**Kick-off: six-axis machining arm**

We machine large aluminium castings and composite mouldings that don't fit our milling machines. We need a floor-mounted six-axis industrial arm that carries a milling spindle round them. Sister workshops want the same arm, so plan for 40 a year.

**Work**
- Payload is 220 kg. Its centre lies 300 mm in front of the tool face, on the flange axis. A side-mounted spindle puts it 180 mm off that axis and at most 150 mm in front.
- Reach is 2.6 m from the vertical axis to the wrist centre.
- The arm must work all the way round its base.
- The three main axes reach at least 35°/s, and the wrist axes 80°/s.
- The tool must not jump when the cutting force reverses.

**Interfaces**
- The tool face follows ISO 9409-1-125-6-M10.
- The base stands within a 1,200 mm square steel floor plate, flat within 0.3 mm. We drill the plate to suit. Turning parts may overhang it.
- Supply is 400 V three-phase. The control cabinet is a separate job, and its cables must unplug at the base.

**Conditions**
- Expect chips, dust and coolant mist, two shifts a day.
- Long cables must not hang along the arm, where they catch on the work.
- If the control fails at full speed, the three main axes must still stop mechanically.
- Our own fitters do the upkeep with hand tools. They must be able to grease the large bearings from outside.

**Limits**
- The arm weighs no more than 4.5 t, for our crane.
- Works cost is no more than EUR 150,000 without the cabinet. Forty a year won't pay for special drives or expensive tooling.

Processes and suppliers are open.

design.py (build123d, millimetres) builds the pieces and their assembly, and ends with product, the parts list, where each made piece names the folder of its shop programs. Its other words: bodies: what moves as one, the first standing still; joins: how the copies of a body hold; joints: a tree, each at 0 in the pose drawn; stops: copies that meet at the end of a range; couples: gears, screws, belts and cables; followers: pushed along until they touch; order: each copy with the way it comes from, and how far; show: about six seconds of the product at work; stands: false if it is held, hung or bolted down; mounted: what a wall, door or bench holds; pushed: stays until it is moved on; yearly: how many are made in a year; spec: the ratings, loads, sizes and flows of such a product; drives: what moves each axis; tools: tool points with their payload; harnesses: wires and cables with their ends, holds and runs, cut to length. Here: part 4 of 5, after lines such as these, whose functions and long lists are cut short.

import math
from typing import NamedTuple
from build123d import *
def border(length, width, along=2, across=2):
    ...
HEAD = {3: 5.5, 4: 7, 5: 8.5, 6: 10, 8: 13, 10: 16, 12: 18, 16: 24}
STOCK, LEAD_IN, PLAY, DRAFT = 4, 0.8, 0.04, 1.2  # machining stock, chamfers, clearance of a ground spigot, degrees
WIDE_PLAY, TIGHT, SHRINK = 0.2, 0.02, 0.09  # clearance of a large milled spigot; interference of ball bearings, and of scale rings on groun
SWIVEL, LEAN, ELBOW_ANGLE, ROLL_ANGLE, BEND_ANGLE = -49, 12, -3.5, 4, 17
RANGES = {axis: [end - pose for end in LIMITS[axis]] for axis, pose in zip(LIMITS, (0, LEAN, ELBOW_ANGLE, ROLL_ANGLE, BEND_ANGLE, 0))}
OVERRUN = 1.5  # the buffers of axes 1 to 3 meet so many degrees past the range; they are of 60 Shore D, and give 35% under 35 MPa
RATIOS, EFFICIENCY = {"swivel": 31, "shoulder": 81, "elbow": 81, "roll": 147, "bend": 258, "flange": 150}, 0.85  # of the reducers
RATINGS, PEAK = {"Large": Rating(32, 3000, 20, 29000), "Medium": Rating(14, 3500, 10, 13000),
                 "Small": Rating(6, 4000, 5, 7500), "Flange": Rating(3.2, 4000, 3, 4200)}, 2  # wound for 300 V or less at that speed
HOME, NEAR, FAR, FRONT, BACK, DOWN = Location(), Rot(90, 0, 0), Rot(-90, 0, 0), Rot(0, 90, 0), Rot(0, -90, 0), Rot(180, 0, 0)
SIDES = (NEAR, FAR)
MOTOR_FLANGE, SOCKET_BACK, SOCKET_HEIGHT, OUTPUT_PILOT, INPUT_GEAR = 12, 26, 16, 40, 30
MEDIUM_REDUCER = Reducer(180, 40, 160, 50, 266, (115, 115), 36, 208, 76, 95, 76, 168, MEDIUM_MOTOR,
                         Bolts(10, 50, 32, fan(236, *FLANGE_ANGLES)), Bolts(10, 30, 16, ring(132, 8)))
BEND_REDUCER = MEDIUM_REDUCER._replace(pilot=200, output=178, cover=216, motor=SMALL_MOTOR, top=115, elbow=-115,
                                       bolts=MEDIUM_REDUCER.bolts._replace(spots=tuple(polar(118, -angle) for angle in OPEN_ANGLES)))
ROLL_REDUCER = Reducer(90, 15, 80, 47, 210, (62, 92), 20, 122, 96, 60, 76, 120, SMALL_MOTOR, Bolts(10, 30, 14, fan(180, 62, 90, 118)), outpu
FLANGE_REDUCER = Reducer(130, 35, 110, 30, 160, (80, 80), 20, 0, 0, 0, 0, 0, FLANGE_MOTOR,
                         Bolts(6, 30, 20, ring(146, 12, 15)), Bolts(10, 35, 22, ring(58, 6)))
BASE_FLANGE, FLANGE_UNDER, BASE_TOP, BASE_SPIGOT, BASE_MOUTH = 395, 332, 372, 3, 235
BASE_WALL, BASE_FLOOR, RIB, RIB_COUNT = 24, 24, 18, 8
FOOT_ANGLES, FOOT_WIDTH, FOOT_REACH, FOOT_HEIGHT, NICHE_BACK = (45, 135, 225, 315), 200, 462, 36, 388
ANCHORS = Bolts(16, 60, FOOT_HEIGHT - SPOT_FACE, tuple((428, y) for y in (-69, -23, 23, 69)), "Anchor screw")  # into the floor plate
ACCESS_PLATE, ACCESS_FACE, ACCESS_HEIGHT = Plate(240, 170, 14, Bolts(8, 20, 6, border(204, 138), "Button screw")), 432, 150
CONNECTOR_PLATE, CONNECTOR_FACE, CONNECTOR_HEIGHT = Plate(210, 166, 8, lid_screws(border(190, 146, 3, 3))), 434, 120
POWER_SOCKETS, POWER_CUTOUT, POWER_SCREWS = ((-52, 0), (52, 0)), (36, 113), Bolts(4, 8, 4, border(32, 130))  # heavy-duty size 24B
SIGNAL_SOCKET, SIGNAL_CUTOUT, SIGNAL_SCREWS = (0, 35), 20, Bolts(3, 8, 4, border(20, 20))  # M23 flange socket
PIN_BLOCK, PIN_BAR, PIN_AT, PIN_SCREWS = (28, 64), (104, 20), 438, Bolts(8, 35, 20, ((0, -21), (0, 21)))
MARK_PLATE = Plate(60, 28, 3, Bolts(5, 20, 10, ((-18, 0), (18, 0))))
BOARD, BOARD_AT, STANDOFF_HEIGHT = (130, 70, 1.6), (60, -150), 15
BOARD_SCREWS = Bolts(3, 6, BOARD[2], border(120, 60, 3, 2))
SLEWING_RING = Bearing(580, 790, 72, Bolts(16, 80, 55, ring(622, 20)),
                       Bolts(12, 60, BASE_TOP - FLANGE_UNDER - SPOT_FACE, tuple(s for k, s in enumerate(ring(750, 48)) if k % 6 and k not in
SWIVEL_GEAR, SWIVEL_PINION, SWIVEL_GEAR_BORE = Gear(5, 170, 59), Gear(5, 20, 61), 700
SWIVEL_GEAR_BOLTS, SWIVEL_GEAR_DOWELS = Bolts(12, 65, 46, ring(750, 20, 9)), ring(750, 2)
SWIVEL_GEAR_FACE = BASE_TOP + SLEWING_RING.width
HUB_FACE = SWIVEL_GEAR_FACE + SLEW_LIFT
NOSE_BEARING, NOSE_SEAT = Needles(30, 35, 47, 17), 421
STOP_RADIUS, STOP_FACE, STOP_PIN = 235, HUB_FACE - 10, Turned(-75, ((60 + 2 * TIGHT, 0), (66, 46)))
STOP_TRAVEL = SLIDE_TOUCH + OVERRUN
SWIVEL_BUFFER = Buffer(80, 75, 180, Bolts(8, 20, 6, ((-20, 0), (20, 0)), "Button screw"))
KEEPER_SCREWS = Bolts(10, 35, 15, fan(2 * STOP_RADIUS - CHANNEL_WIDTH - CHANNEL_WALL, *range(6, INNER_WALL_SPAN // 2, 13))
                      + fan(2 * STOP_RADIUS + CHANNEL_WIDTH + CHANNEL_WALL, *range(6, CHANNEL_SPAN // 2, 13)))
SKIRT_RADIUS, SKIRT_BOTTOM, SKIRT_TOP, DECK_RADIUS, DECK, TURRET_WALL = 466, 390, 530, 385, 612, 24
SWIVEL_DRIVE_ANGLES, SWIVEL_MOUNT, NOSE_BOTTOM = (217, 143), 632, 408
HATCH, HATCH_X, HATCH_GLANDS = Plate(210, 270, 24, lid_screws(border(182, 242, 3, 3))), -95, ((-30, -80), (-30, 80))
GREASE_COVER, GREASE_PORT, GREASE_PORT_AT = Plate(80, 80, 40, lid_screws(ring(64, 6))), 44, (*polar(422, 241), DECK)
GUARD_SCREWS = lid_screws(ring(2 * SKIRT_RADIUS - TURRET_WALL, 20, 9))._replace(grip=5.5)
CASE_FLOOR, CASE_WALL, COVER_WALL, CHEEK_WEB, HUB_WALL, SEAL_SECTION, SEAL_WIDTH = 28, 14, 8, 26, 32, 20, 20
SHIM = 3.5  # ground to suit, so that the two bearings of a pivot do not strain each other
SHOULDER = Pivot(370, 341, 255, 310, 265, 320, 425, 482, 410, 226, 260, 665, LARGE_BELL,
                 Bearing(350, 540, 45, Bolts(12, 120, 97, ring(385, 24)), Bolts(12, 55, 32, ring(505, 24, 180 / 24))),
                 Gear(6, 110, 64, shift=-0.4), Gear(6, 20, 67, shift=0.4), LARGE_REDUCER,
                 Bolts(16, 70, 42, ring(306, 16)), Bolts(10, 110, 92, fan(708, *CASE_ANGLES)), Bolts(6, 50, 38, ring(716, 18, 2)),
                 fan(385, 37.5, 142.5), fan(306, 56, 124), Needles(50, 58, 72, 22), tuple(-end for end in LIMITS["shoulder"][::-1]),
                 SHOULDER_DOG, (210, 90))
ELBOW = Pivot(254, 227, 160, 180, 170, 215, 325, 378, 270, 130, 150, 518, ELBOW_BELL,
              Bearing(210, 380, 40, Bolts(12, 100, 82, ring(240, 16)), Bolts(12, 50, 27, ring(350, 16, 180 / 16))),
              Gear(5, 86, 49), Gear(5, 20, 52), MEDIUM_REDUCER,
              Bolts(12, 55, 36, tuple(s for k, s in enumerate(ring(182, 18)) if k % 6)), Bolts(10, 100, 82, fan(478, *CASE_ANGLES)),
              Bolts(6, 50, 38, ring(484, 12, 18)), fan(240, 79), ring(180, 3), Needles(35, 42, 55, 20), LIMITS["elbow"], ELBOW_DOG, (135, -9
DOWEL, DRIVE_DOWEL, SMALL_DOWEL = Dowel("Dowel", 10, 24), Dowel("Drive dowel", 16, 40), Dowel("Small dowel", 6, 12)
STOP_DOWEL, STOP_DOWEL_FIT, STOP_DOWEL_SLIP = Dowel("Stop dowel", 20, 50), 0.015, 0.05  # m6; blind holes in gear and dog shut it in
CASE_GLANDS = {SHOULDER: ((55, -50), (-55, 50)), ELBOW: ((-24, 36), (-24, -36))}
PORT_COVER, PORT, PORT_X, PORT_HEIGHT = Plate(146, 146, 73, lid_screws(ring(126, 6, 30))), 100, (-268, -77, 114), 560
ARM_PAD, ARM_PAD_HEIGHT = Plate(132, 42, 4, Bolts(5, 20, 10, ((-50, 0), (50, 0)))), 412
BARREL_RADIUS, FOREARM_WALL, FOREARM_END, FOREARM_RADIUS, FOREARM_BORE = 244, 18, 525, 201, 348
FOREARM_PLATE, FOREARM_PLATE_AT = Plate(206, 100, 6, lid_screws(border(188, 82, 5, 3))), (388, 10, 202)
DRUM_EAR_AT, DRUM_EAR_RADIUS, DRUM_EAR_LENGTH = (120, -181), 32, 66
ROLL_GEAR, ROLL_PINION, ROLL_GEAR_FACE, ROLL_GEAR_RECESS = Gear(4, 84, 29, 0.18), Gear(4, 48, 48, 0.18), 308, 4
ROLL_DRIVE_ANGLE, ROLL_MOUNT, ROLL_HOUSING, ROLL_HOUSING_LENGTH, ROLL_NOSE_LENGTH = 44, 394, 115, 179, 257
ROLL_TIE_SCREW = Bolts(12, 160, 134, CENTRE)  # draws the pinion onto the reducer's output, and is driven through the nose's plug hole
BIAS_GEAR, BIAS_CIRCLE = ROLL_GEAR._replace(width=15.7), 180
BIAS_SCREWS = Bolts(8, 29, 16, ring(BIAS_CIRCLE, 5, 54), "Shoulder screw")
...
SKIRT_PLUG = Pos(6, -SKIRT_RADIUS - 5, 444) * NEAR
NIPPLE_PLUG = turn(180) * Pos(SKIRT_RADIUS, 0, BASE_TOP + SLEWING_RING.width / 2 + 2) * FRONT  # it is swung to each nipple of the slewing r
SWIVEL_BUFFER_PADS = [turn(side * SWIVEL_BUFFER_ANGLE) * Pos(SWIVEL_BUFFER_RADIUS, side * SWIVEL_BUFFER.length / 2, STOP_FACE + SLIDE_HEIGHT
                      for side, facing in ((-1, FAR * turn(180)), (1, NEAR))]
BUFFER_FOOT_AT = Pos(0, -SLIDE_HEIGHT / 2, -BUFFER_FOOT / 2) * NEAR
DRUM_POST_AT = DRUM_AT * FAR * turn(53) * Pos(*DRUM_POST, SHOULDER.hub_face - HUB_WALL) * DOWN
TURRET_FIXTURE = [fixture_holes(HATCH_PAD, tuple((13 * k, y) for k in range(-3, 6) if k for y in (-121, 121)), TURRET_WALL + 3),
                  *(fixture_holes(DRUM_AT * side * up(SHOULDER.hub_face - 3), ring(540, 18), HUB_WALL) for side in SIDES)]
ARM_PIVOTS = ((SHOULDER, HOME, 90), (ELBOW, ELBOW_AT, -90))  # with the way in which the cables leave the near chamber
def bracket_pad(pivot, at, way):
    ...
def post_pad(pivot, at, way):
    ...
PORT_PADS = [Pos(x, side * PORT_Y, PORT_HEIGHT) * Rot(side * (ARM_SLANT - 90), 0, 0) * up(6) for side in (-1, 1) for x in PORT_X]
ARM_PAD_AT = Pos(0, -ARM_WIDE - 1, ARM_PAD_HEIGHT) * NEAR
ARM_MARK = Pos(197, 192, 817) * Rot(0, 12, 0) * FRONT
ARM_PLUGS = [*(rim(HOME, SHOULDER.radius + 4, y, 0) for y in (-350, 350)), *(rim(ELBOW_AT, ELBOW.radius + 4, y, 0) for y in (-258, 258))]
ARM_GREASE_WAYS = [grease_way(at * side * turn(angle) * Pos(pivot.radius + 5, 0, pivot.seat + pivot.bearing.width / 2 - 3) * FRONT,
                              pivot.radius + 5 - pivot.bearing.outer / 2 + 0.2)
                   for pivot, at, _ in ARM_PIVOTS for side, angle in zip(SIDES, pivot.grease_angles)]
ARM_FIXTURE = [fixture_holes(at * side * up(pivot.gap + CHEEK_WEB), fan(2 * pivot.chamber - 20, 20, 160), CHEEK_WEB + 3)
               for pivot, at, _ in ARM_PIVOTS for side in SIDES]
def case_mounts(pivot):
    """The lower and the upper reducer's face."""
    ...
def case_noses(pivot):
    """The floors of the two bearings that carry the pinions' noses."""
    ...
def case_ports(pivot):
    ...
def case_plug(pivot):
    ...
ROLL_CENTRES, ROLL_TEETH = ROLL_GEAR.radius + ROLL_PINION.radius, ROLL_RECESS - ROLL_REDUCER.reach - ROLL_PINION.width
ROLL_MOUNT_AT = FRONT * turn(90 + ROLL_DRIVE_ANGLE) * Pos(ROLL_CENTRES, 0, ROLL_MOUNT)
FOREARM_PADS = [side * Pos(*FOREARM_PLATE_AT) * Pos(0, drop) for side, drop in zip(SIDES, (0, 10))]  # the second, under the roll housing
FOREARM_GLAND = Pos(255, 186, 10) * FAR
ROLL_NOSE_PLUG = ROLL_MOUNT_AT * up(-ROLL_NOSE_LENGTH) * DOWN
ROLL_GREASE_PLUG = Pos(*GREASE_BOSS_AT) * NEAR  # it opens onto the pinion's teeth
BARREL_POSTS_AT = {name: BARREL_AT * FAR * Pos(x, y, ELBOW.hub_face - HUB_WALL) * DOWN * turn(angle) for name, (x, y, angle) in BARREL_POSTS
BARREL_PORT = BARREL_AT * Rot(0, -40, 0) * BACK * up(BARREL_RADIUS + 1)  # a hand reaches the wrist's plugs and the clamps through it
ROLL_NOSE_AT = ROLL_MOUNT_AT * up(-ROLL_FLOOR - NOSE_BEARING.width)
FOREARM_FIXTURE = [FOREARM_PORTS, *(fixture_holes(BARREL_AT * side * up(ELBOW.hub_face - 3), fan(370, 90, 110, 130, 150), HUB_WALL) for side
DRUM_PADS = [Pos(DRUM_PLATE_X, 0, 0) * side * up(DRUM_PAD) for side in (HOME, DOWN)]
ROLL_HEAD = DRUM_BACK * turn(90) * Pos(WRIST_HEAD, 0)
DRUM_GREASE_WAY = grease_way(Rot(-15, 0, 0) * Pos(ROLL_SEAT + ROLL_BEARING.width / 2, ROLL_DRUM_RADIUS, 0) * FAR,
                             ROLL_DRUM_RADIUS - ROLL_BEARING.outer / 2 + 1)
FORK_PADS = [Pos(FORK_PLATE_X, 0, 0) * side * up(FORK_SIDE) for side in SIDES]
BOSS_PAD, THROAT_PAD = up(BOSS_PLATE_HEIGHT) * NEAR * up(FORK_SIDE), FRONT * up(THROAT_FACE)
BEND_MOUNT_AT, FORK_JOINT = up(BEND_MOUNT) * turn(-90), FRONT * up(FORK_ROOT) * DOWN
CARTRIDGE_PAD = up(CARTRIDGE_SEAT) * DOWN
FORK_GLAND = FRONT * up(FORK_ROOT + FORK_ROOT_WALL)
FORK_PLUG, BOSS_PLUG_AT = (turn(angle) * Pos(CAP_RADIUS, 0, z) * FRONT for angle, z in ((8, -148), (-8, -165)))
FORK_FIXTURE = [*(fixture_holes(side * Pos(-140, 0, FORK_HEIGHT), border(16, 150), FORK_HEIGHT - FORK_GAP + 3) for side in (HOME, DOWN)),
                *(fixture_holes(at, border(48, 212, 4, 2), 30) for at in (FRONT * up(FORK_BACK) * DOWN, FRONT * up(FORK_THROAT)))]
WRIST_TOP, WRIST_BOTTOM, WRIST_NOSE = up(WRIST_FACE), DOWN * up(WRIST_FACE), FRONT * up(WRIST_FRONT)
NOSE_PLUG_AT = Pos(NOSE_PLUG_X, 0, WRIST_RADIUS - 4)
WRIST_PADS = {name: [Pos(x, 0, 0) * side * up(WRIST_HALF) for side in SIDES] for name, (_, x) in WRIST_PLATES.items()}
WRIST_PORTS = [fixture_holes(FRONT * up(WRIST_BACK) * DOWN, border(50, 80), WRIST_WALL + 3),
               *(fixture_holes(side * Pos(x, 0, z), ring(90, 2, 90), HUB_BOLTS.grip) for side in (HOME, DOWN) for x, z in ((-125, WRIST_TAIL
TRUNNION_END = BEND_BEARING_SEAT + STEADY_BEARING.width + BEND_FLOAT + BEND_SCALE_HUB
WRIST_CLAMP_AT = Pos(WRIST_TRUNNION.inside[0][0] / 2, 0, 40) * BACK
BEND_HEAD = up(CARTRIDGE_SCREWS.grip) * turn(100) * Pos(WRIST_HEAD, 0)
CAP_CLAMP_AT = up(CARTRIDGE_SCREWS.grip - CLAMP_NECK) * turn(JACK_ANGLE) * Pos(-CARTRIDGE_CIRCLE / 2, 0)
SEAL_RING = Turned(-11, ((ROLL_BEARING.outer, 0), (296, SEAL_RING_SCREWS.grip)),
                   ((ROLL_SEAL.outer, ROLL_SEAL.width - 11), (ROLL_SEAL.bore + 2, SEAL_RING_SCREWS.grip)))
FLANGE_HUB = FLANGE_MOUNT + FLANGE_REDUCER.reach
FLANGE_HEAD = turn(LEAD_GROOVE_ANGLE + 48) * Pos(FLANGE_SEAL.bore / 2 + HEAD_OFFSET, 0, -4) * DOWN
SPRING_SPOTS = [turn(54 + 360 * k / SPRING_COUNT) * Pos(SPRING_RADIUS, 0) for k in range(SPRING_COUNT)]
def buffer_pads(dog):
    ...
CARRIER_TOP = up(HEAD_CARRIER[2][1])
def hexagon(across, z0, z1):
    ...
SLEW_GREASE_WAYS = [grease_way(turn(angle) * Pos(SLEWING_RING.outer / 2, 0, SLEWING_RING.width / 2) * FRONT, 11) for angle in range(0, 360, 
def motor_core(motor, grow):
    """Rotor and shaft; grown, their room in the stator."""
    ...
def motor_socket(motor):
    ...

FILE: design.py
def make_motor(motor):
    notch = 2 * (motor.side / 2 - motor.bolts.spots[0][0]) + HEAD[motor.bolts.size] + 3
    with BuildPart() as stator:
        with BuildSketch():
            RectangleRounded(motor.side, motor.side, 6)
        extrude(amount=MOTOR_FLANGE)
        for side, z0, z1 in ((motor.side - 2, MOTOR_FLANGE, motor.length - 2 * SOCKET_BACK), (motor.side, motor.length - 2 * SOCKET_BACK, motor.length)):
            with BuildSketch(Plane.XY.offset(z0)) as section:
                Rectangle(side, side)
                with Locations(*border(motor.side, motor.side)):
                    Rectangle(notch, notch, mode=Mode.SUBTRACT)
                fillet(section.vertices(), 4)
            extrude(amount=z1 - z0)
        add([rod(motor.pilot - PLAY, -3, 0), motor_socket(motor) * rod(motor.socket, -SOCKET_HEIGHT - 1, 0)])
        add(motor_core(motor, PLAY), mode=Mode.SUBTRACT)
        drill([cleared(up(MOTOR_FLANGE), motor.bolts, MOTOR_FLANGE)])
    return stator.part


def motor_face(reducer):
    if reducer is FLANGE_REDUCER:
        return up(-reducer.pilot_depth) * DOWN
    return Pos(reducer.offset, reducer.elbow, reducer.top) * (HOME if not reducer.elbow else FAR if reducer.elbow > 0 else NEAR)


def output_face(reducer):
    return up(reducer.reach) if reducer is FLANGE_REDUCER else up(-reducer.reach) * DOWN


def stepped(grow, start, *steps):
    """A shaft of (diameter, end) steps, grown all round into the room in which it runs."""
    with BuildPart() as shaft:
        for d, end in steps:
            add(rod(d + 2 * grow, start - grow, end + grow))
            start = end
    return shaft.part


def carrier(reducer, grow):
    """The reducer's output, with its cycloid discs and centre gear drawn plain."""
    if reducer is FLANGE_REDUCER:
        return stepped(grow, 1, (reducer.output + 10, 14), (reducer.output, reducer.reach))
    wheel = reducer.cover_height - 24
    return stepped(grow, -reducer.reach, (reducer.output, 14), (50, wheel), (2 * reducer.offset - INPUT_GEAR - 1, wheel + 14))


def input_shaft(reducer, grow):
    """The clamp hub on the motor's shaft and its gear, in the frame of the motor's face."""
    hub, back = reducer.motor.shaft + 16, -reducer.motor.shaft_length - 5.5
    if reducer is FLANGE_REDUCER:
        return stepped(grow, back, (hub + 10, -20), (hub, -6))
    tip = INPUT_GEAR / 2 + 0.5 - abs(reducer.elbow) if reducer.elbow else reducer.cover_height - 24 - reducer.top
    return stepped(grow, tip, (INPUT_GEAR, max(back, tip + 16)), (hub + 10, -20), (hub, -6))


def bevel_shaft(reducer, grow):
    """The shaft between the angle head and the centre gear."""
    return stepped(grow, reducer.cover_height - 24, (INPUT_GEAR, reducer.cover_height), (INPUT_GEAR + 16, reducer.cover_height + 12), (INPUT_GEAR, reducer.top + 20))


def square(side, z0, z1, edge=3):
    return block((-side / 2, side / 2), (-side / 2, side / 2), (z0, z1), edge)


def plug_head(d, height):
    with BuildPart() as head:
        add(spun([(0, -4), (d / 2, -4), (d / 2, height, -0.5), (0, height)]))
        add(hexagon(6, height - 3, height), mode=Mode.SUBTRACT)
    return head.part


def make_reducer(reducer):
    """With the heads of its oil plug, and of the plug over the clamp hub's screw."""
    face, motor, side = motor_face(reducer), reducer.motor, Pos(reducer.offset, 0)
    with BuildPart() as case:
        add(rod(reducer.pilot - WIDE_PLAY / 2, -reducer.pilot_depth, 0))
        if reducer is FLANGE_REDUCER:
            add(rod(reducer.flange, 0, reducer.flange_height))
        else:
            add(flatted(reducer.flange, reducer.flats, 0, reducer.flange_height))
            add(spun([(0, 1), (reducer.cover / 2, 1), (reducer.cover / 2, reducer.cover_height - 6, 4), (reducer.cover / 4, reducer.cover_height - 6),
                      (reducer.cover / 4, reducer.cover_height), (0, reducer.cover_height)]))
            add(side * square(reducer.neck + 8, reducer.flange_height - 8, reducer.cover_height + 2))
        if reducer.elbow:
            add(side * square(reducer.neck, reducer.cover_height - 4, reducer.top + reducer.neck / 2 - 4))
            add(side * rod(reducer.neck - 8, reducer.top, reducer.top + reducer.neck / 2))
            add([face * rod(0.8 * reducer.neck, -abs(reducer.elbow), -10), face * square(motor.side + 2, -30, 0, 2)])
        elif reducer.top:
            add(side * square(reducer.neck, reducer.cover_height - 4, reducer.top - 10))
            add(face * square(motor.side + 2, -max(0.55 * (reducer.top - reducer.cover_height), 22), 0, 2))
        if reducer.top:
            add(face * up(-16) * FRONT * (HOME if reducer.elbow else DOWN) * up(motor.side / 2 + 1) * plug_head(16, 2))
            add(turn(-90 if reducer is ROLL_REDUCER else 160) * Pos(reducer.cover / 2, 0, reducer.cover_height - 22) * FRONT * plug_head(20, 5))
        add([carrier(reducer, PLAY), face * input_shaft(reducer, PLAY), face * rod(motor.pilot, -7, 0)], mode=Mode.SUBTRACT)
        if reducer.offset:
            add(side * rod(INPUT_GEAR + 6, reducer.cover_height - 25, reducer.cover_height - 9), mode=Mode.SUBTRACT)
        if reducer.elbow:
            add([side * bevel_shaft(reducer, PLAY), side * rod(INPUT_GEAR + 6, reducer.top - 17, reducer.top + 17)], mode=Mode.SUBTRACT)
        drill([cleared(up(reducer.flange_height), reducer.bolts, reducer.flange_height), tapped(face, motor.bolts)])
    return case.part


def output_threads(reducer):
    return tapped(output_face(reducer), reducer.output_bolts or ROLL_TIE_SCREW)


def make_reducer_output(reducer):
    with BuildPart() as output:
        add(carrier(reducer, 0))
        if reducer.output_bolts:
            add(output_face(reducer) * spun([(0, -7), (OUTPUT_PILOT / 2, -7), (OUTPUT_PILOT / 2, -LEAD_IN), (OUTPUT_PILOT / 2 + LEAD_IN, 0), (0, 0)]), mode=Mode.SUBTRACT)
        drill([output_threads(reducer), reamed(output_face(reducer), reducer.output_dowels, DRIVE_DOWEL)])
    return output.part


def make_reducer_input(reducer):
    with BuildPart() as shaft:
        add(input_shaft(reducer, 0))
        add(rod(reducer.motor.shaft, -reducer.motor.shaft_length - 1, 0), mode=Mode.SUBTRACT)
    return shaft.part


def make_power_socket():
    wide, long = POWER_CUTOUT
    with BuildPart() as socket:
        add([block((-21.5, 21.5), (-70, 70), (0, POWER_SCREWS.grip)), block((1 - wide / 2, wide / 2 - 1), (1 - long / 2, long / 2 - 1), (-14, 26), 3)])
        add(block((3 - wide / 2, wide / 2 - 3), (3 - long / 2, long / 2 - 3), (12, 30)), mode=Mode.SUBTRACT)
        drill([cleared(up(POWER_SCREWS.grip), POWER_SCREWS, POWER_SCREWS.grip)])
    return socket.part


def make_signal_socket():
    with BuildPart() as socket:
        add([square(27, 0, SIGNAL_SCREWS.grip, 0), rod(SIGNAL_CUTOUT - 0.5, -14, 0), rod(21, 0, 22)])
        add(rod(17, 10, 22), mode=Mode.SUBTRACT)
        drill([cleared(up(SIGNAL_SCREWS.grip), SIGNAL_SCREWS, SIGNAL_SCREWS.grip)])
    return socket.part


# ---------------------------------------------------------------- where each copy sits, in the order of assembly

PLACES, BODIES, SCREWS, JOINS, JOINTS, COUPLES, STOPS = {}, {"base": []}, {}, [], [], [], []
MOTORS, HEADS, POSTS, GRIPS = {}, {}, {}, {}  # name: (copy, frame), and for a motor its rotor as well, for the wiring


def point(at, *local):
    return [round(v, 3) for v in (at * Pos(*local) if local else at).position]


def way(at, *local):
    return [round(v, 6) for v in ((at * Pos(*(local or (0, 0, 1)))).position - at.position).normalized()]


def fit(piece, body, *places):
    """Places copies of a piece on a body, and gives their names."""
    before = len(PLACES.setdefault(piece, []))
    PLACES[piece] += places
    names = [f"{piece}-{before + k + 1}" for k in range(len(places))]
    BODIES.setdefault(body, []).extend(names)
    return names


def step(names, at, travel):
    return {"put": names, "from": way(at), "travel": travel}


def put(piece, body, at, travel=40, pressed_on=None):
    names = fit(piece, body, at)
    if pressed_on:
        JOINS.append([names[0], pressed_on, "press"])
    return step(names, at, travel)


def last(piece):
    return f"{piece}-{len(PLACES[piece])}"


def screw(bolts, body, face):
    """The screws of a pattern, into the tapped face."""
    piece = f"{bolts.kind} M{bolts.size}x{bolts.length}"
    SCREWS[piece] = bolts.kind, bolts.size, bolts.length
    return step(fit(piece, body, *(face * Pos(*spot, bolts.grip) for spot in bolts.spots)), face, bolts.length + 4)


def led_in(fitted, at, *moves):
    """The same step with its whole way out, given in the frame at."""
    return {"put": fitted["put"], "path": [[round(math.hypot(*move) * v, 3) for v in way(at, *move)] for move in moves]}


def screw_round(bolts, body, face, over=0):
    """Screws that stand round a neck come in one by one, from the side; over: the height of what they have to pass."""
    names = screw(bolts, body, face)["put"]
    return [led_in({"put": [name]}, face, (0, 0, bolts.length + 2 * bolts.size + over), (*spot, 0)) for name, spot in zip(names, bolts.spots)]


def lid(piece, plate, body, *pads):
    return [s for pad in pads for s in (put(piece, body, pad, 20), screw(plate.bolts, body, pad))]


def dowels(body, face, spots, owner, dowel=DOWEL, through=0):
    """through: the thickness of a piece that is screwed on first; the holes of both are then reamed in one pass, and the dowels driven through it."""
    names = fit(dowel.name, body, *(face * Pos(*spot, -dowel.length / 2) for spot in spots))
    JOINS.extend([name, owner, "press"] for name in names)  # m6 in H7, drawn at the nominal size
    return step(names, face, dowel.length + through)


def plugs(body, link, *holes):
    return [put("Screw plug", body, link * hole * up(-6), 24) for hole in holes]


def grubs(body, link, holes):
    return step(fit("Grub screw", body, *(link * holes.at * Pos(*spot, -4) for spot in holes.spots)), link * holes.at, 16)


def nipples(body, link, *ways):
    return [put("Grease nipple", body, link * passage.at, 20) for passage in ways]


def group(name, steps, at, travel):
    return [{"group": name, "steps": steps}, step([f"@{name}"], at, travel)]


def led_group(name, steps, at, *moves):
    return [{"group": name, "steps": steps}, led_in({"put": [f"@{name}"]}, at, *moves)]


def plugged(piece, body, at, fixture, way_in, travel):
    """A casting whose fixture holes are closed on the bench."""
    return group(f"plugged {piece.lower()}", [{"put": fit(piece, body, at)}, *(grubs(body, at, holes) for holes in fixture)], way_in, travel)


def hinge(name, on, moves, at, **more):
    JOINTS.append({"name": name, "type": "hinge", "on": on, "moves": moves, "at": point(at), "axis": way(at), **more})


def stops(joint, ends, *pairs):
    STOPS.extend({"joint": joint, "at": end, "between": list(pair)} for end, pair in zip(ends, pairs))


def steady_bearing(at, housing, shaft, travel):
    """housing, shaft: the body of each ring, and the copy that it is pressed onto."""
    names = fit("Steady bearing outer", housing[0], at) + fit("Steady bearing inner", shaft[0], at)
    JOINS.extend([name, owner, "press"] for name, (_, owner) in zip(names, (housing, shaft)) if owner)
    return step(names, at, travel)


def nose_ring(piece, bearing, body, floor, pinion):
    """The inner ring of a nose bearing is pressed against its pinion's shoulder on the bench, and later slides into the needles."""
    return put(f"{piece} inner", body, floor * up(bearing.width) * DOWN, 30, pinion)


def read_head(axis, body, at, spaced=False):
    piece = f"{axis.title()} read head" if axis in ("swivel", "flange") else "Read head"
    steps = [put("Head spacer", body, at, 24)] if spaced else []
    steps += [put(piece, body, at * up(HEAD_SPACER.bolts.grip * spaced), 24), screw(SPACED_HEAD_SCREWS if spaced else HEAD_SCREWS, body, at)]
    HEADS[axis] = last(piece), PLACES[piece][-1]
    return steps


def post(name, piece, body, at, *way_out):
    fitted = led_in(put(piece, body, at), at, (0, 0, POST_STUD + 2), *way_out)
    POSTS[name] = last(piece), at
    return fitted


def clamp(name, size, body, foot, frame, *way_out):
    fitted = led_in(put(f"{size} clamp", body, foot), frame, *way_out)
    GRIPS[name] = last(f"{size} clamp"), foot * up(CLAMP_SIZES[size][1]) * FAR
    return fitted


def post_clamp(name, size, body, height, tilt, *way_out):
    """A clamp on the post of that name, tilted from across the post to along it."""
    at = POSTS[name][1]
    return clamp(name, size, body, at * Pos(POST / 2, 0, height) * FRONT * turn(tilt), at, (CLAMP_STUD[1] + 2, 0, 0), *way_out)


def gland(name, piece, body, at):
    fitted = put(piece, body, at, 20)
    GRIPS[f"{name} gland"] = last(piece), at * up(8)
    return fitted


def gland_plate(piece, plate, body, pad, size, spots):
    """A plate that gets its glands and their nuts before it is screwed on."""
    bench = [{"put": fit(piece, body, pad)}]
    for name, spot in spots.items():
        bench += [gland(name, f"{size} gland", body, pad * Pos(*spot, plate.bolts.grip)), put(f"{size} gland nut", body, pad * Pos(*spot) * DOWN, 12)]
    return [*group(piece.lower(), bench, pad, 30), screw(plate.bolts, body, pad)]


def reducer_unit(name, kind, reducer, ratio, body, mount, output_body, output_joint, phase=0):
    """A reducer's parts, each on the body that carries it, with the hinges and ratios between them."""
    face, piece = mount * motor_face(reducer), f"{kind} reducer"
    names = fit(piece, body, mount) + fit(f"{piece} output", output_body, mount * turn(phase))
    stages = [(f"{name} bevel", f"{piece} bevel shaft", mount * Pos(reducer.offset, 0))] * bool(reducer.elbow) + [(f"{name} rotor", f"{piece} input", face)]
    for joint, shaft, at in stages:
        names += fit(shaft, joint, at)
        hinge(joint, body, joint, at)
        COUPLES.append({"follows": joint, "drive": output_joint, "ratio": ratio, "between": [names[-1], names[-2]], "unit": True})
        output_joint, ratio = joint, 1
    return step(names, mount, 180)


def motor_steps(name, size, reducer, body, mount, socket_angle):
    face = mount * motor_face(reducer) * turn(socket_angle)
    hub = BODIES[f"{name} rotor"][0]
    stator, rotor = fit(f"{size} motor", body, face) + fit(f"{size} rotor", f"{name} rotor", face)
    JOINS.append([hub, rotor, "clamp"])  # the bought hub's slit and screw are not drawn
    MOTORS[name] = stator, face * motor_socket(reducer.motor), rotor
    steps = [step([stator, rotor], face, reducer.motor.shaft_length + 10), screw(reducer.motor.bolts, body, face)]
    if reducer.elbow:
        return [led_in(s, mount, (0, math.copysign(travel, reducer.elbow), 0), (0, 0, 300))
                for s, travel in zip(steps, (reducer.motor.shaft_length + 10, reducer.motor.length + 30))]
    return steps


def mesh_phase(gear, pinion, gear_at, mount):
    """How far a pinion is turned in its mount, so that its teeth stand in the gear's gaps."""
    local = gear_at.inverse() * mount
    bearing_angle, own = math.degrees(math.atan2(local.position.Y, local.position.X)), way(local, 1, 0, 0)
    return bearing_angle * (1 + gear.teeth / pinion.teeth) + 180 + 180 / pinion.teeth - math.degrees(math.atan2(own[1], own[0]))


def pinion_drive(name, kind, size, reducer, body, mount, gear, pinion, gear_at, socket_angle, nose):
    """Reducer and pinion are joined on the bench and go into the housing as one; the motor follows. nose: the bearing's piece, sizes, floor and housing."""
    needles, bearing, floor, housing = nose
    shaft, axis, phase = f"{name} pinion", kind.lower(), mesh_phase(gear, pinion, gear_at, mount)
    hinge(shaft, body, shaft, mount)
    face = mount * turn(phase) * output_face(reducer)
    bench = [reducer_unit(name, kind, reducer, RATIOS[axis], body, mount, shaft, shaft, phase),
             step(fit(f"{kind} pinion", shaft, mount * turn(phase)), face, 20), screw(reducer.output_bolts, shaft, face)]
    if reducer.output_dowels:
        bench.append(dowels(shaft, face, reducer.output_dowels, last(f"{kind} reducer output"), DRIVE_DOWEL, reducer.output_bolts.grip))
    bench.append(nose_ring(needles, bearing, shaft, floor, last(f"{kind} pinion")))
    COUPLES.append({"follows": shaft, "drive": axis, "ratio": gear.teeth / pinion.teeth * (-1 if axis == "elbow" else 1),
                    "between": [last(f"{kind} pinion"), f"{kind} gear-1"]})
    return [put(f"{needles} outer", body, floor, 250, housing), *group(f"{name} drive", bench, mount, 260), screw(reducer.bolts, body, mount),
            *motor_steps(name, size, reducer, body, mount, socket_angle)]


def base_steps():
    pad, board = BASE * CONNECTOR_PAD, BASE * BOARD_PAD * up(STANDOFF_HEIGHT)
    plate, (*inside, outside) = pad * up(CONNECTOR_PLATE.bolts.grip), EARTH_SPOTS
    steps = [{"put": fit("Base", "base", BASE)}, *(screw(ANCHORS, "base", BASE * turn(angle)) for angle in FOOT_ANGLES),
             put("Stop pin", "base", BASE * STOP_PIN_AT, 90, "Base-1"), put("Drain plug", "base", BASE * DRAIN_AT, 20),
             step(fit("Standoff", "base", *(BASE * BOARD_PAD * Pos(*spot) for spot in BOARD_SCREWS.spots)), BASE, 20),
             put("Sensor board", "base", board, 400), screw(BOARD_SCREWS, "base", board),
             *(post(name, "Long cable post", "base", BASE * Pos(*spot, BASE_FLOOR) * turn(-90)) for name, spot in BASE_POSTS.items()),
             post_clamp("sockets", "Trunk", "base", POST_HOLES[LONG_POST][0], 0, (0, -100, 0), (0, 0, BASE_TOP)),
             *(led_in(put("Earth stud", "base", BASE * Pos(*spot)), BASE, (0, 0, 60), (-spot[0], 0, 0), (0, 0, BASE_TOP)) for spot in inside),
             put("Earth stud", "base", BASE * Pos(*outside), 16), grubs("base", BASE, BASE_FIXTURE[0]),
             dowels("base", BASE * SWIVEL_HEAD, CARRIER_DOWELS, "Base-1", SMALL_DOWEL),
             *group("connector plate", [{"put": fit("Connector plate", "base", pad)}, put("Earth stud", "base", pad * Pos(*PLATE_EARTH) * DOWN, 16)], pad, 40),
             screw(CONNECTOR_PLATE.bolts, "base", pad)]
    for piece, screws, spot in (*(("Power socket", POWER_SCREWS, spot) for spot in POWER_SOCKETS), ("Signal socket", SIGNAL_SCREWS, SIGNAL_SOCKET)):
        steps += [put(piece, "base", plate * Pos(*spot), 50), screw(screws, "base", plate * Pos(*spot))]
    return steps + [put("Index pin", "base", BASE * PIN_PAD), screw(PIN_SCREWS, "base", BASE * PIN_PAD),
                    *lid("Zero mark", MARK_PLATE, "base", BASE * BASE_MARK)]


def swivel_head_steps():
    """The head is set on its carrier with a gauge, and comes in through the base's window once the turret is down."""
    at, way_out = BASE * SWIVEL_HEAD, ((0, 0, ACCESS_HEIGHT - BASE_TOP), (ACCESS_FACE, 0, 0))
    bench = [{"put": fit("Head carrier", "base", at)}, *read_head("swivel", "base", at * CARRIER_TOP)]
    return [*led_group("swivel head", bench, at, (0, 0, 8), (-110, 0, 0), *way_out), led_in(screw(CARRIER_SCREWS, "base", at * DOWN), at, *way_out)]


def stop_slide_steps():
    pad = TURRET * STOP_PAD
    hinge("stop slide", "turret", "stop slide", TURRET * up(STOP_FACE), range=[-STOP_TRAVEL, STOP_TRAVEL])
    stops("stop slide", (-STOP_TRAVEL, STOP_TRAVEL), *(("Stop slide-1", f"Swivel buffer-{k}") for k in (1, 2)))
    steps = [step(fit("Stop slide", "stop slide", TURRET * up(STOP_FACE + PLAY)), pad, 140)]
    for at in (TURRET * seat for seat in SWIVEL_BUFFER_PADS):
        steps += [step(fit("Swivel buffer", "turret", at), pad, 140), screw(SWIVEL_BUFFER.bolts, "turret", at * BUFFER_FOOT_AT)]
    return steps + [put("Stop keeper", "turret", pad, 80), screw(KEEPER_SCREWS, "turret", pad)]


def swivel_steps():
    """The turret is lowered on two guide studs, which stand in the slewing ring's threads."""
    top, gear_at, hub = BASE * up(BASE_TOP), BASE * up(SWIVEL_GEAR_FACE), TURRET * up(HUB_FACE) * DOWN
    hinge("swivel", "base", "turret", top, range=RANGES["swivel"])
    slewing = [{"put": fit("Slewing ring outer", "base", top) + fit("Slewing ring inner", "turret", TURRET * up(BASE_TOP))},
               put("Swivel gear", "base", gear_at), screw(SWIVEL_GEAR_BOLTS, "base", gear_at),
               dowels("base", gear_at, SWIVEL_GEAR_DOWELS, "Slewing ring outer-1", through=SWIVEL_GEAR.width),
               step(fit("Swivel seal", "base", BASE * up(SKIRT_BOTTOM)), DOWN, 40), *nipples("base", top, *SLEW_GREASE_WAYS)]
    JOINS.extend([["Swivel seal-1", "Slewing ring outer-1", "press"], ["Swivel scale-1", "Slewing ring inner-1", "glue"]])
    turret = [{"put": fit("Turret", "turret", TURRET)}, *stop_slide_steps(),
              *group("slewing ring", slewing, DOWN, 140), screw(SLEWING_RING.inner_bolts, "turret", hub),
              put("Swivel scale", "turret", top * CARRIER_TOP * up(BASE_SPIGOT + (HEAD_SIZE[2] + SCALE_WIDTH) / 2) * DOWN, 30),
              *(grubs("turret", TURRET, holes) for holes in TURRET_FIXTURE[1:]),
              put("Skirt guard", "turret", TURRET * GUARD_PAD), screw(GUARD_SCREWS, "turret", TURRET * GUARD_PAD)]
    steps = [*group("turret", turret, BASE, 100), *screw_round(SLEWING_RING.outer_bolts, "base", top * DOWN), *swivel_head_steps()]
    for k, (name, mount) in enumerate(zip(("swivel A", "swivel B"), SWIVEL_MOUNTS)):
        nose = "Nose bearing", NOSE_BEARING, TURRET * mount * up(NOSE_SEAT - SWIVEL_MOUNT), "Turret-1"
        steps += pinion_drive(name, "Swivel", "Medium", MEDIUM_REDUCER, "turret", TURRET * mount, SWIVEL_GEAR, SWIVEL_PINION, gear_at, (-90, 90)[k], nose)
    way_out = (-DRUM_POST[0], DRUM_POST[1], 0), (0, 0, 800)
    return steps + [post("drum", "Long cable post", "turret", TURRET * DRUM_POST_AT, *way_out),
                    post_clamp("drum", "Trunk", "turret", POST_HOLES[LONG_POST][2], 0, *way_out),
                    *(put("Hoist ring", "turret", TURRET * pad) for pad in HOIST_PADS), *plugs("turret", TURRET, SKIRT_PLUG, NIPPLE_PLUG),
                    *lid("Grease cover", GREASE_COVER, "turret", TURRET * GREASE_PAD)]


def gear_steps(kind, pivot, body, gear_at):
    """The ring gear gets its stop dogs and buffers on the bench."""
    dog, (dog_piece, buffer_piece) = pivot.dog, ("Elbow stop dog", "Elbow buffer") if pivot is ELBOW else ("Stop dog", "Buffer")
    bench, (low, high) = [{"put": fit(f"{kind} gear", body, gear_at)}], RANGES[kind.lower()]
    for at in (gear_at * place for place in pivot.dogs_at):
        pinned = [{"put": fit(dog_piece, body, at)}, dowels(body, at, dog.dowels, last(dog_piece), STOP_DOWEL)]
        bench += [*group(last(dog_piece).lower(), pinned, at * DOWN, 40), screw(dog.bolts, body, at)]
        pairs = []
        for pad in buffer_pads(dog):
            bench += [put(buffer_piece, body, at * pad, 20), screw(dog.buffer.bolts, body, at * pad) | {"travel": dog.buffer.length + 10}]
            pairs.append((last(buffer_piece), "Upper arm-1"))
        stops(kind.lower(), (low - OVERRUN, high + OVERRUN), *pairs[::1 if pivot is ELBOW else -1])
    return [*group(f"{kind.lower()} gear", bench, gear_at, 120), screw(pivot.gear_bolts, body, gear_at),
            dowels(body, gear_at, pivot.gear_dowels, f"{kind} gear trunnion-1", DRIVE_DOWEL, pivot.gear.width)]

def pivot_steps(kind, size, pivot, at, cable_way, hub_body_name, hub):
    """Seals, trunnions and bearings from both sides, then gear, case and drives on the far side and the encoder on the near one."""
    axis, far, bearing, steps = kind.lower(), ARM * at * FAR, pivot.bearing, []
    for side, trunnion in zip(SIDES, (f"{kind} trunnion", f"{kind} gear trunnion")):
        cheek, inner = ARM * at * side, hub * side
        rings = fit(f"{kind} bearing outer", "arm", cheek * up(pivot.seat)) + fit(f"{kind} bearing inner", hub_body_name, inner * up(pivot.seat))
        steps += [put(f"{kind} seal", "arm", cheek * up(pivot.gap + 4), 170, "Upper arm-1"), put(trunnion, hub_body_name, inner, 200)]
        if side is NEAR:
            steps.append(put(f"{kind} shim", hub_body_name, inner * up(pivot.seat - SHIM), 150))
        else:
            steps.append(dowels(hub_body_name, inner * up(pivot.hub_face), pivot.hub_dowels, f"{hub_body_name.title()}-1", DRIVE_DOWEL, pivot.seat - pivot.hub_face))
        steps += [step(rings, cheek, 150), screw(bearing.inner_bolts, hub_body_name, inner * up(pivot.hub_face)),
                  screw(bearing.outer_bolts, "arm", cheek * up(pivot.seat))]
    gear_at, case = hub * FAR * up(pivot.gear_face), [put(f"{kind} gear case", "arm", far, 130)]
    if pivot is ELBOW:
        case = group("elbow case", [*case, post("case", "Long cable post", "arm", far * up(pivot.lid - CASE_WALL) * DOWN * turn(180)),
                                    post_clamp("case", "Branch", "arm", POST_HOLES[LONG_POST][2], 90)], far, 300)
    steps += [*gear_steps(kind, pivot, hub_body_name, gear_at), dowels("arm", far * up(pivot.face), pivot.case_dowels, "Upper arm-1", DRIVE_DOWEL),
              *case, screw(pivot.case_bolts, "arm", far * up(pivot.face)), grubs("arm", far, case_ports(pivot)), *plugs("arm", far, case_plug(pivot))]
    for k, (mount, floor, socket_angle) in enumerate(zip(case_mounts(pivot), case_noses(pivot), (90, 90) if pivot is SHOULDER else (90, -90))):
        nose = f"{kind} nose bearing", pivot.nose_bearing, far * floor, f"{kind} gear case-1"
        steps += pinion_drive(f"{axis} {'AB'[k]}", kind, size, pivot.reducer, "arm", far * mount, pivot.gear, pivot.pinion, gear_at, socket_angle, nose)
    bracket, scale_at = ARM * bracket_pad(pivot, at, cable_way), hub * NEAR * up(pivot.scale_face)
    return steps + [put(f"{kind} scale", hub_body_name, scale_at, 80), screw(pivot.scale_bolts, hub_body_name, scale_at),
                    dowels("arm", bracket, BRACKET_DOWELS, "Upper arm-1", SMALL_DOWEL), put("Head bracket", "arm", bracket, 80),
                    screw(BRACKET_SCREWS, "arm", bracket), *read_head(axis, "arm", bracket * up(BRACKET_SCREWS.grip)),
                    post(axis, "Short cable post", "arm", ARM * post_pad(pivot, at, cable_way) * turn(90)),
                    post_clamp(axis, "Arm", "arm", POST_HOLES[SHORT_POST][pivot is SHOULDER], CHEEK_CLAMP_TILT, (0, 20, 100))]


def arm_steps():
    hinge("shoulder", "turret", "arm", ARM * FAR, range=RANGES["shoulder"])
    hinge("elbow", "arm", "forearm", ARM * ELBOW_AT * FAR, range=RANGES["elbow"])
    steps = [*plugged("Upper arm", "arm", ARM, ARM_FIXTURE, ARM, 850), *lid("Port cover", PORT_COVER, "arm", *(ARM * pad for pad in PORT_PADS[3:])),
             *pivot_steps("Shoulder", "Large", *ARM_PIVOTS[0], "turret", TURRET * DRUM_AT), *plugged("Forearm", "forearm", FOREARM, FOREARM_FIXTURE, FOREARM, 550)]
    for (name, at), size in zip(BARREL_POSTS_AT.items(), ("Roll", "Branch")):
        x, y, _ = (at.inverse() * BARREL_AT).position
        steps += [post(name, "Long cable post", "forearm", FOREARM * at, (x, y, 0), (0, 0, 700)),
                  post_clamp(name, size, "forearm", POST_HOLES[LONG_POST][1], 0, (x - 2 * POST, y, 0), (0, 0, 700))]
    return steps + [*pivot_steps("Elbow", "Medium", *ARM_PIVOTS[1], "forearm", FOREARM * BARREL_AT), *plugs("arm", ARM, *ARM_PLUGS),
                    *nipples("arm", ARM, *ARM_GREASE_WAYS), *lid("Arm pad", ARM_PAD, "arm", ARM * ARM_PAD_AT), *lid("Zero mark", MARK_PLATE, "arm", ARM * ARM_MARK)]


def roll_drive_steps(mount, phase):
    """The pinion is set into its nose bearing, which holds it while the reducer's output enters its recess."""
    face = mount * turn(phase) * output_face(ROLL_REDUCER)
    hinge("roll pinion", "forearm", "roll pinion", mount)
    COUPLES.append({"follows": "roll pinion", "drive": "roll", "ratio": -ROLL_GEAR.teeth / ROLL_PINION.teeth, "between": ["Roll pinion-1", "Roll gear-1"]})
    bench = [reducer_unit("roll", "Roll", ROLL_REDUCER, RATIOS["roll"], "forearm", mount, "roll pinion", "roll pinion", phase),
             dowels("roll pinion", face, ROLL_REDUCER.output_dowels, "Roll reducer output-1", DRIVE_DOWEL)]
    pinion = [{"put": fit("Roll pinion", "roll pinion", mount * turn(phase))},
              nose_ring("Nose bearing", NOSE_BEARING, "roll pinion", FOREARM * ROLL_NOSE_AT, "Roll pinion-1")]
    return [put("Nose bearing outer", "forearm", FOREARM * ROLL_NOSE_AT, 200, "Forearm-1"),
            *led_group("ringed pinion", pinion, mount, (0, 0, NOSE_BEARING.width + 1.5), (-ROLL_CENTRES, 0, 0), (0, 0, 320)),
            *group("roll drive", bench, mount, 180), screw(ROLL_REDUCER.bolts, "forearm", mount),
            screw(ROLL_TIE_SCREW, "roll pinion", face) | {"travel": ROLL_NOSE_LENGTH}, *plugs("forearm", FOREARM, ROLL_NOSE_PLUG, ROLL_GREASE_PLUG)]


def bias_steps(gear_at):
    """What is done to the split gear on the bench, and what once it is in mesh."""
    between, spots = gear_at * up(ROLL_GEAR.width), WINDING_SCREWS.spots
    top = WINDING_SCREWS.length - WINDING_CONE + WINDING_BACKED_OFF
    bench = [{"put": fit("Roll gear", "fork", gear_at)},
             step(fit("Bias spring", "fork", *(between * spot * FAR * up(-SPRING_FITTED / 2) for spot in SPRING_SPOTS)), between, 20),
             put("Bias gear", "fork", between, 20), screw(BIAS_SCREWS, "fork", between),
             step(fit("Winding screw", "fork", *(between * Pos(*spot, top) for spot in spots)), between, 30)]
    freed = []
    for spot, pad in zip(spots, FOREARM_PADS):
        nut, window = between * Pos(*spot, BIAS_GEAR.width), FOREARM * pad
        x, y, _ = (window.inverse() * nut).position
        freed.append(led_in(put("Lock nut", "fork", nut), window, (-x, 0, 0), (0, -y, 0), (0, 0, 160)))
    return bench, freed


def roll_steps():
    fixed, turning, mount = FOREARM * FRONT, ROLL * FRONT, FOREARM * ROLL_MOUNT_AT
    gear_at, end = turning * up(ROLL_GEAR_FACE) * turn(-90), fixed * up(ROLL_DRUM_END)
    hinge("roll", "forearm", "fork", fixed * up(ROLL_SEAT), range=RANGES["roll"])
    drive = roll_drive_steps(mount, mesh_phase(ROLL_GEAR, ROLL_PINION, gear_at, mount) % (360 / ROLL_PINION.teeth))
    gears, freed = bias_steps(gear_at)
    drum = [{"put": fit("Roll drum", "forearm", FOREARM)}, put("Roll shaft", "fork", turning, 480),
            step(fit("Roll bearing outer", "forearm", fixed * up(ROLL_SEAT)) + fit("Roll bearing inner", "fork", turning * up(ROLL_SEAT)), fixed, 60),
            screw(ROLL_BEARING.outer_bolts, "forearm", fixed * up(ROLL_SEAT)),
            *group("seal ring", [{"put": fit("Seal ring", "forearm", end)}, step(fit("Roll seal", "forearm", end * up(SEAL_RING.start)), end * DOWN, 20)], end, 40),
            screw(SEAL_RING_SCREWS, "forearm", end), *plugged("Fork", "fork", FORK, FORK_FIXTURE, fixed, 40),
            screw(ROLL_BEARING.inner_bolts, "fork", turning * up(ROLL_SEAT)),
            steady_bearing(fixed * up(STEADY_SEAT) * DOWN, ("forearm", "Roll drum-1"), ("fork", "Roll shaft-1"), 220),
            put("Wrist scale", "fork", fixed * up(STEADY_SEAT - STEADY_BEARING.width) * DOWN, 200, "Roll shaft-1"), *read_head("roll", "forearm", FOREARM * ROLL_HEAD),
            *group("roll gears", gears, fixed * DOWN, 40), screw(ROLL_GEAR_BOLTS, "fork", turning * up(ROLL_SHAFT_END) * DOWN)]
    JOINS.append(["Roll seal-1", "Seal ring-1", "press"])
    return [*drive, dowels("forearm", fixed * up(FOREARM_END), DRUM_DOWEL, "Forearm-1"), *group("roll drum", drum, fixed, 260),
            *screw_round(DRUM_BOLTS, "forearm", fixed * up(FOREARM_END), DRUM_EAR_LENGTH), *freed, *nipples("forearm", FOREARM, DRUM_GREASE_WAY),
            *motor_steps("roll", "Small", ROLL_REDUCER, "forearm", mount, -90)]


def wrist_steps():
    """The bend reducer floats in its seat until the support bearing has lined the wrist up; only then are its screws put in."""
    mount, below, front = FORK * BEND_MOUNT_AT, WRIST * WRIST_BOTTOM, WRIST * FRONT
    hub, seat, foot = mount * turn(BEND_ANGLE), front * up(FLANGE_MOUNT), WRIST * WRIST_TOP * DOWN
    hinge("bend", "fork", "wrist", FORK, range=RANGES["bend"])
    hinge("flange", "wrist", "flange", seat, range=RANGES["flange"])
    bend = [reducer_unit("bend", "Bend", BEND_REDUCER, RATIOS["bend"], "fork", mount, "wrist", "bend", BEND_ANGLE),
            step(fit("Bend hub", "wrist", hub), below, 20), screw(BEND_REDUCER.output_bolts, "wrist", hub * output_face(BEND_REDUCER)),
            dowels("wrist", foot, [(x, -y) for x, y in HUB_DOWEL], "Bend hub-1")]
    flange = [reducer_unit("flange", "Flange", FLANGE_REDUCER, RATIOS["flange"], "wrist", seat, "flange", "flange"),
              *motor_steps("flange", "Flange", FLANGE_REDUCER, "wrist", seat, 0)]
    pad, scale_at = FORK * CARTRIDGE_PAD, below * up(TRUNNION_END)
    cartridge = [{"put": fit("Bend cartridge", "fork", pad)}, put("Bend seal", "fork", FORK * up(-FORK_GAP - BEND_SEAL.width), 20, "Bend cartridge-1"),
                 steady_bearing(below * up(BEND_BEARING_SEAT), ("fork", "Bend cartridge-1"), ("wrist", None), 30)]
    return [*lid("Throat cover", THROAT_COVER, "fork", FORK * THROAT_PAD), *plugged("Wrist body", "wrist", WRIST, WRIST_PORTS, front, 360),
            screw(NOSE_PLUG, "wrist", WRIST * NOSE_PLUG_AT), screw(BOSS_PLUG, "fork", FORK * BOSS_PLUG_AT), *plugs("fork", FORK, FORK_PLUG),
            *group("bend drive", bend, mount, 110), screw(HUB_BOLTS, "wrist", foot), put("Wrist trunnion", "wrist", below, 130), screw(TRUNNION_BOLTS, "wrist", below),
            *group("cartridge", cartridge, pad, 110), screw(CARTRIDGE_SCREWS, "fork", pad),
            screw(BEND_REDUCER.bolts, "fork", mount), *motor_steps("bend", "Small", BEND_REDUCER, "fork", mount, 180),
            put("Bend scale", "wrist", scale_at, 80), screw(BEND_SCALE_SCREWS, "wrist", scale_at), *read_head("bend", "fork", pad * BEND_HEAD),
            clamp("wrist", "Wrist", "wrist", below * WRIST_CLAMP_AT * turn(90), below, (-CLAMP_STUD[1] - 2, 0, 0), (0, 0, 80)),
            clamp("cap", "Wrist", "fork", pad * CAP_CLAMP_AT, pad, (0, 0, 100)),
            *group("flange drive", flange, front, 260), screw(FLANGE_REDUCER.bolts, "wrist", seat)]


def nose_steps():
    """The last read head, which lies dry behind the flange seal, is plugged as the nose goes on."""
    front, nose = WRIST * FRONT, WRIST * WRIST_NOSE
    bench = [{"put": fit("Nose ring", "wrist", nose)}, put("Flange seal", "wrist", nose * up(NOSE_RING - FLANGE_SEAL.width), 20, "Nose ring-1"),
             *read_head("flange", "wrist", nose * FLANGE_HEAD, spaced=True), put("Tool flange", "flange", front, 60),
             put("Flange scale", "flange", front * up(FLANGE_HUB + SCALE_WIDTH + 1) * DOWN, 40, "Tool flange-1")]
    return [*group("nose", bench, front, 50), screw(FLANGE_REDUCER.output_bolts, "flange", front * up(FLANGE_HUB)), screw(NOSE_BOLTS, "wrist", nose)]


def arm_gland_steps():
    """The split glands close round the arm's harness."""
    shoulder, elbow = (ARM * at * FAR * up(pivot.lid) for pivot, at, _ in ARM_PIVOTS)
    steps = gland_plate("Hatch", HATCH, "turret", TURRET * HATCH_PAD, "Medium", dict(zip(("swivel A", "swivel B"), HATCH_GLANDS)))
    for letter, entry, spot in zip("AB", CASE_GLANDS[SHOULDER], CASE_GLANDS[ELBOW]):
        flange = gland(f"shoulder {letter}", "Entry flange", "arm", shoulder * Pos(*entry)), screw(ENTRY_FLANGE.bolts, "arm", shoulder * Pos(*entry))
        steps += [*(led_in(fitted, shoulder, (0, 0, 40), (600, 0, 0)) for fitted in flange), gland(f"elbow {letter}", "Medium gland", "arm", elbow * Pos(*spot))]
    return steps + [gland("roll", "Small gland", "forearm", FOREARM * FOREARM_GLAND)]


def closing_steps():
    steps = [led_in(gland("fork", "Fork gland", "fork", FORK * FORK_GLAND), FORK, (27, 0, 0), (0, -200, 0)),
             *gland_plate("Fork gland plate", FORK_PLATE, "fork", FORK * FORK_PADS[1], "Small", {"bend": (0, 0)}),
             *lid("Access plate", ACCESS_PLATE, "base", *(BASE * pad for pad in ACCESS_PADS)), *lid("Port cover", PORT_COVER, "arm", *(ARM * pad for pad in PORT_PADS[:3]))]
    for kind, (pivot, at, _) in zip(("Shoulder", "Elbow"), ARM_PIVOTS):
        steps += [put(f"{kind} cover", "arm", ARM * at * NEAR), screw(pivot.cover_bolts, "arm", ARM * at * NEAR * up(pivot.face))]
    steps += [*(led_in(fitted, FOREARM * BARREL_PORT, (0, 0, 30), (500, 0, 100)) for fitted in lid("Port cover", PORT_COVER, "forearm", FOREARM * BARREL_PORT)),
              *lid("Forearm plate", FOREARM_PLATE, "forearm", *(FOREARM * pad for pad in FOREARM_PADS)),
              *lid("Drum plate", DRUM_PLATE, "forearm", *(FOREARM * pad for pad in DRUM_PADS)),
              *lid("Fork plate", FORK_PLATE, "fork", FORK * FORK_PADS[0]), *lid("Boss plate", BOSS_PLATE, "fork", FORK * BOSS_PAD),
              put("Wrist cap", "fork", FORK * up(CAP_SEAM) * DOWN), screw(CAP_BOLTS, "fork", FORK * up(CAP_SEAM) * DOWN)]
    for name, pads in WRIST_PADS.items():
        steps += lid(name, WRIST_PLATES[name][0], "wrist", *(WRIST * pad for pad in pads))
    return steps


ORDER = [*base_steps(), *swivel_steps(), *arm_steps(), *roll_steps(), *arm_gland_steps(), *wrist_steps(), *nose_steps(), *closing_steps()]


# ---------------------------------------------------------------- wiring

# Rails, all from the cabinet: one 400 V drive channel for each motor (20, 10, 5 or 3 A, and 40, 20, 10 or 6 A at the peak); 24 V, 1 A at most,
# for each brake, from its drive's safe brake output; 24 V, 0.2 A for the sensor board, which makes 5 V, 0.6 A for the six read heads.
# Each motor's lead runs from one of the two power sockets on the base. It is three screened single cores, an earth wire, and a screened twisted
# pair each for brake and encoder. Inside the castings they lie loose in their braid, so that each twists by itself; from a potted end just
# inside the gland to the motor's plug they share one round, filled PUR jacket, on which gland and plug seal and grip.
# The motor plugs inside the castings grip a glue-lined shrink sleeve.
# Each read head has a screened lead of two twisted pairs to the sensor board, and the board one cable to the signal socket.
# The motor leads' screens end on the plugs' shells and the sockets' frames; the read heads' screens run on, as SHIELD, to the cabinet's earth.
# Each link is earthed through the motors that are screwed to it. Socket frames and connector plate are wired to studs; the stud outside takes the cell's bonding.
# The wrist has a harness of its own, which unplugs in the elbow's barrel.
# The stop buttons are on cabinet and pendant: they stop the drives, drop the brakes and then cut the torque.
MOTOR_LEADS = {  # socket, motor
    "swivel A": ("power 1", "Medium"), "swivel B": ("power 1", "Medium"), "shoulder A": ("power 1", "Large"), "shoulder B": ("power 1", "Large"),
    "elbow A": ("power 2", "Medium"), "elbow B": ("power 2", "Medium"), "roll": ("power 2", "Small"), "bend": ("power 2", "Small"), "flange": ("power 2", "Flange")}
LEAD_SIZES = {"Large": (6, 7, "M40 8"), "Medium": (2.5, 5.4, "M23 8"), "Small": (0.75, 4, "M17 8"), "Flange": (0.75, 4, "M17 8")}  # a core's mm2 and diameter, plug
JACKETS, JACKET_INSIDE = {"Large": ENTRY_BUNDLE, "Medium": GLAND_SIZES["Medium"].bundle, "Small": GLAND_SIZES["Small"].bundle}, 60
PHASES = ("U", 1, "brown"), ("V", 2, "black"), ("W", 3, "grey")
BRAKE_PAIR, DATA_PAIR = (("BRAKE+", 5, "red"), ("BRAKE-", 6, "blue")), (("DSL+", 7, "white"), ("DSL-", 8, "violet"))
POWER_CONTACTS, FRAME_EARTH, SENSOR_CABLE, SENSOR_PLUG = 20, 46, 4.7, "M8 5"
ANGLED_PLUGS = {"shoulder": (0, -1), "elbow": (0, -1), "bend": (0, 1)}  # the way in which the lead leaves the head
SIDE_SOCKETS = {"swivel": Pos(-HEAD_SIZE[0] / 2, 0, HEAD_SIZE[2] / 2) * BACK, "flange": Pos(0, HEAD_SIZE[1] / 2, HEAD_SIZE[2] / 2) * FAR}
WRIST_AXES, ARM_LAID, WRIST_LAID = ("bend", "flange"), MOTORS["roll"][0], "@flange drive"
PLUG_PAIRS, PLUG_PAIRS_AT = {"bend head": -58, "bend motor": -28, "flange motor": 4, "flange head": 34}, (-12, -346)  # y; x and z in the forearm


def motor_lead(name, start, end):
    """Its earth wire, and its cables. A motor's plug has the phases on 1 to 3, earth on 4, the brake on 5 and 6 and the encoder on 7 and 8."""
    socket, size = MOTOR_LEADS[name]
    (area, core_d, _), module = LEAD_SIZES[size], 4 * [other for other, row in MOTOR_LEADS.items() if row[0] == socket].index(name)
    pins = {k + 1: module + k % 4 + 1 + POWER_CONTACTS * (k // 4) if start == socket else k + 1 for k in range(8)}

    def screened(kind, d, amps, *cores):
        return {"kind": f"{kind} torsion robot cable", "d": d, "from": start, "to": end,
                "cores": [[f"{name} {net}", str(pins[pin]), str(pin), colour, amps] for net, pin, colour in cores]}

    return (["PE", f"{start}.{pins[4]}", f"{end}.4", f"{area} mm2 green-yellow flex 600 V"],
            [*(screened(f"1x{area} PTFE screened", core_d, RATINGS[size].amps, core) for core in PHASES),
             screened("2x0.25 screened twisted pair", 4.7, 1, *BRAKE_PAIR), screened("2x0.14 screened twisted pair", 4, 0.1, *DATA_PAIR)])


def jacketed_lead(name, start):
    """A lead that goes on through a gland."""
    size, (earth, cables) = MOTOR_LEADS[name][1], motor_lead(name, start, f"{name} jacket")
    cores = [[f"{name} {net}", str(pin), str(pin), colour + area, amps]
             for nets, area, amps in ((PHASES, "", RATINGS[size].amps), (BRAKE_PAIR, " 0.25 mm2", 1), (DATA_PAIR, " 0.14 mm2", 0.1)) for net, pin, colour in nets]
    return earth, [*cables, {"kind": f"4x{LEAD_SIZES[size][0]} screened PUR hybrid servo cable with two twisted pairs", "d": JACKETS[size],
                             "from": f"{name} jacket", "to": f"{name} motor", "cores": [*cores, ["PE", "4", "4", "green-yellow", 0]]}]


def data_cores(axis):
    return (f"{axis.upper()}_A", "green", 0.02), (f"{axis.upper()}_B", "yellow", 0.02)


def paired_cable(kind, d, start, end, cores):
    """Twisted pairs of (net, colour, amps), pin to pin, with the screen's drain wire on the last pin."""
    return {"kind": f"{len(cores) // 2}x2x0.14 screened twisted pair {kind}", "d": d, "from": start, "to": end,
            "cores": [[net, str(k), str(k), *rest] for k, (net, *rest) in enumerate((*cores, ("SHIELD", "grey", 0)), 1)]}


def head_cable(axis, start, end):
    return paired_cable("torsion robot cable", SENSOR_CABLE, start, end, (("+5V", "brown", 0.1), ("GND", "white", 0.1), *data_cores(axis)))


def head_end(axis):
    copy, at = HEADS[axis]
    socket = at * SIDE_SOCKETS.get(axis, up(HEAD_SIZE[2]))
    end = {"on": copy, "at": point(socket), "out": way(socket)} | ({"by": "JST GH 5", "row": way(socket, 1, 0, 0)} if axis == "flange" else {"by": SENSOR_PLUG})
    return end | ({"exit": way(at, *ANGLED_PLUGS[axis], 0)} if axis in ANGLED_PLUGS else {})


def board_end(axis):
    return {"board": "Sensor board-1", "ref": f"J{list(HEADS).index(axis) + 1}", "keyed": "numbered sleeves"}


def socket_end(piece, k, contacts, amps):
    at = PLACES[piece][k] * up(-14) * DOWN
    return {"on": "Connector plate-1", "drawn": f"{piece}-{k + 1}", "by": contacts, "at": point(at), "out": way(at), "amps": amps,
            "fitted_in_place": True, "keyed": "coding pins"}


def earth_end(k, *out):
    at = PLACES["Earth stud"][k]
    return {"on": f"Earth stud-{k + 1}", "by": f"ring M{EARTH_THREAD}", "at": point(at, 0, 0, EARTH_COLLAR), "out": list(out), "row": way(at)}


def motor_plug(name):
    return LEAD_SIZES[MOTOR_LEADS[name][1]][2]


def motor_end(name):
    copy, at, _ = MOTORS[name]
    end = {"on": copy, "by": motor_plug(name), "at": point(at), "out": way(at), "keyed": "cable length"}
    if name.startswith("shoulder"):  # an angled plug, turned toward its gland
        x, y, _ = (at.inverse() * GRIPS[f"{name} gland"][1]).position
        end["exit"] = way(at, x, y, 0)
    return end | ({"after": GRIPS[f"{name} gland"][0]} if f"{name} gland" in GRIPS else {})


def jacket_ends(*names):
    ends = {}
    for name in names:
        copy, at = GRIPS[f"{name} gland"]
        body = next(body for body, members in BODIES.items() if copy in members)
        ends[f"{name} jacket"] = {"by": "strip", "body": body, "at": point(at, 0, 0, -JACKET_INSIDE), "along": way(at)}
    return ends


def jacket_run(name, length, *points):
    return [f"{name} jacket", JACKET_INSIDE, f"{name} gland", length, *points, f"{name} motor"]


def pair_ends(side, other):
    """One half of each plug pair in the barrel."""
    return {f"{name} pair": {"body": "forearm", "by": motor_plug(name.split()[0]) if "motor" in name else SENSOR_PLUG, "mates": f"{other}.{name} pair",
                             "at": point(FOREARM, PLUG_PAIRS_AT[0], y, PLUG_PAIRS_AT[1]), "out": way(FOREARM, side, 0, 0), "keyed": "coded inserts"}
            for name, y in PLUG_PAIRS.items()}


def grips(*names):
    """Clamps close as the harness is laid, and glands when they are fitted."""
    return {name: {"by": copy, "at": point(at), "along": way(at)} | ({"after": copy} if "gland" in name else {})
            for name, (copy, at) in GRIPS.items() if name in names}


def tie(holder, link, at, along):
    return {"tie": holder, "at": point(link, *at), "along": way(link, *along)}


def led(link, *points):
    return [point(link, *p) for p in points]


def covered(cover, *runs):
    return [{"via": via, "cover": cover} for via in runs]


def harness(name, after, ends, holds, runs, leads, heads, wires=()):
    return {"name": name, "after": after, "ends": ends, "holds": holds, "runs": runs,
            "wires": [*wires, *(earth for earth, _ in leads)], "cables": [*(cable for _, cables in leads for cable in cables), *heads]}
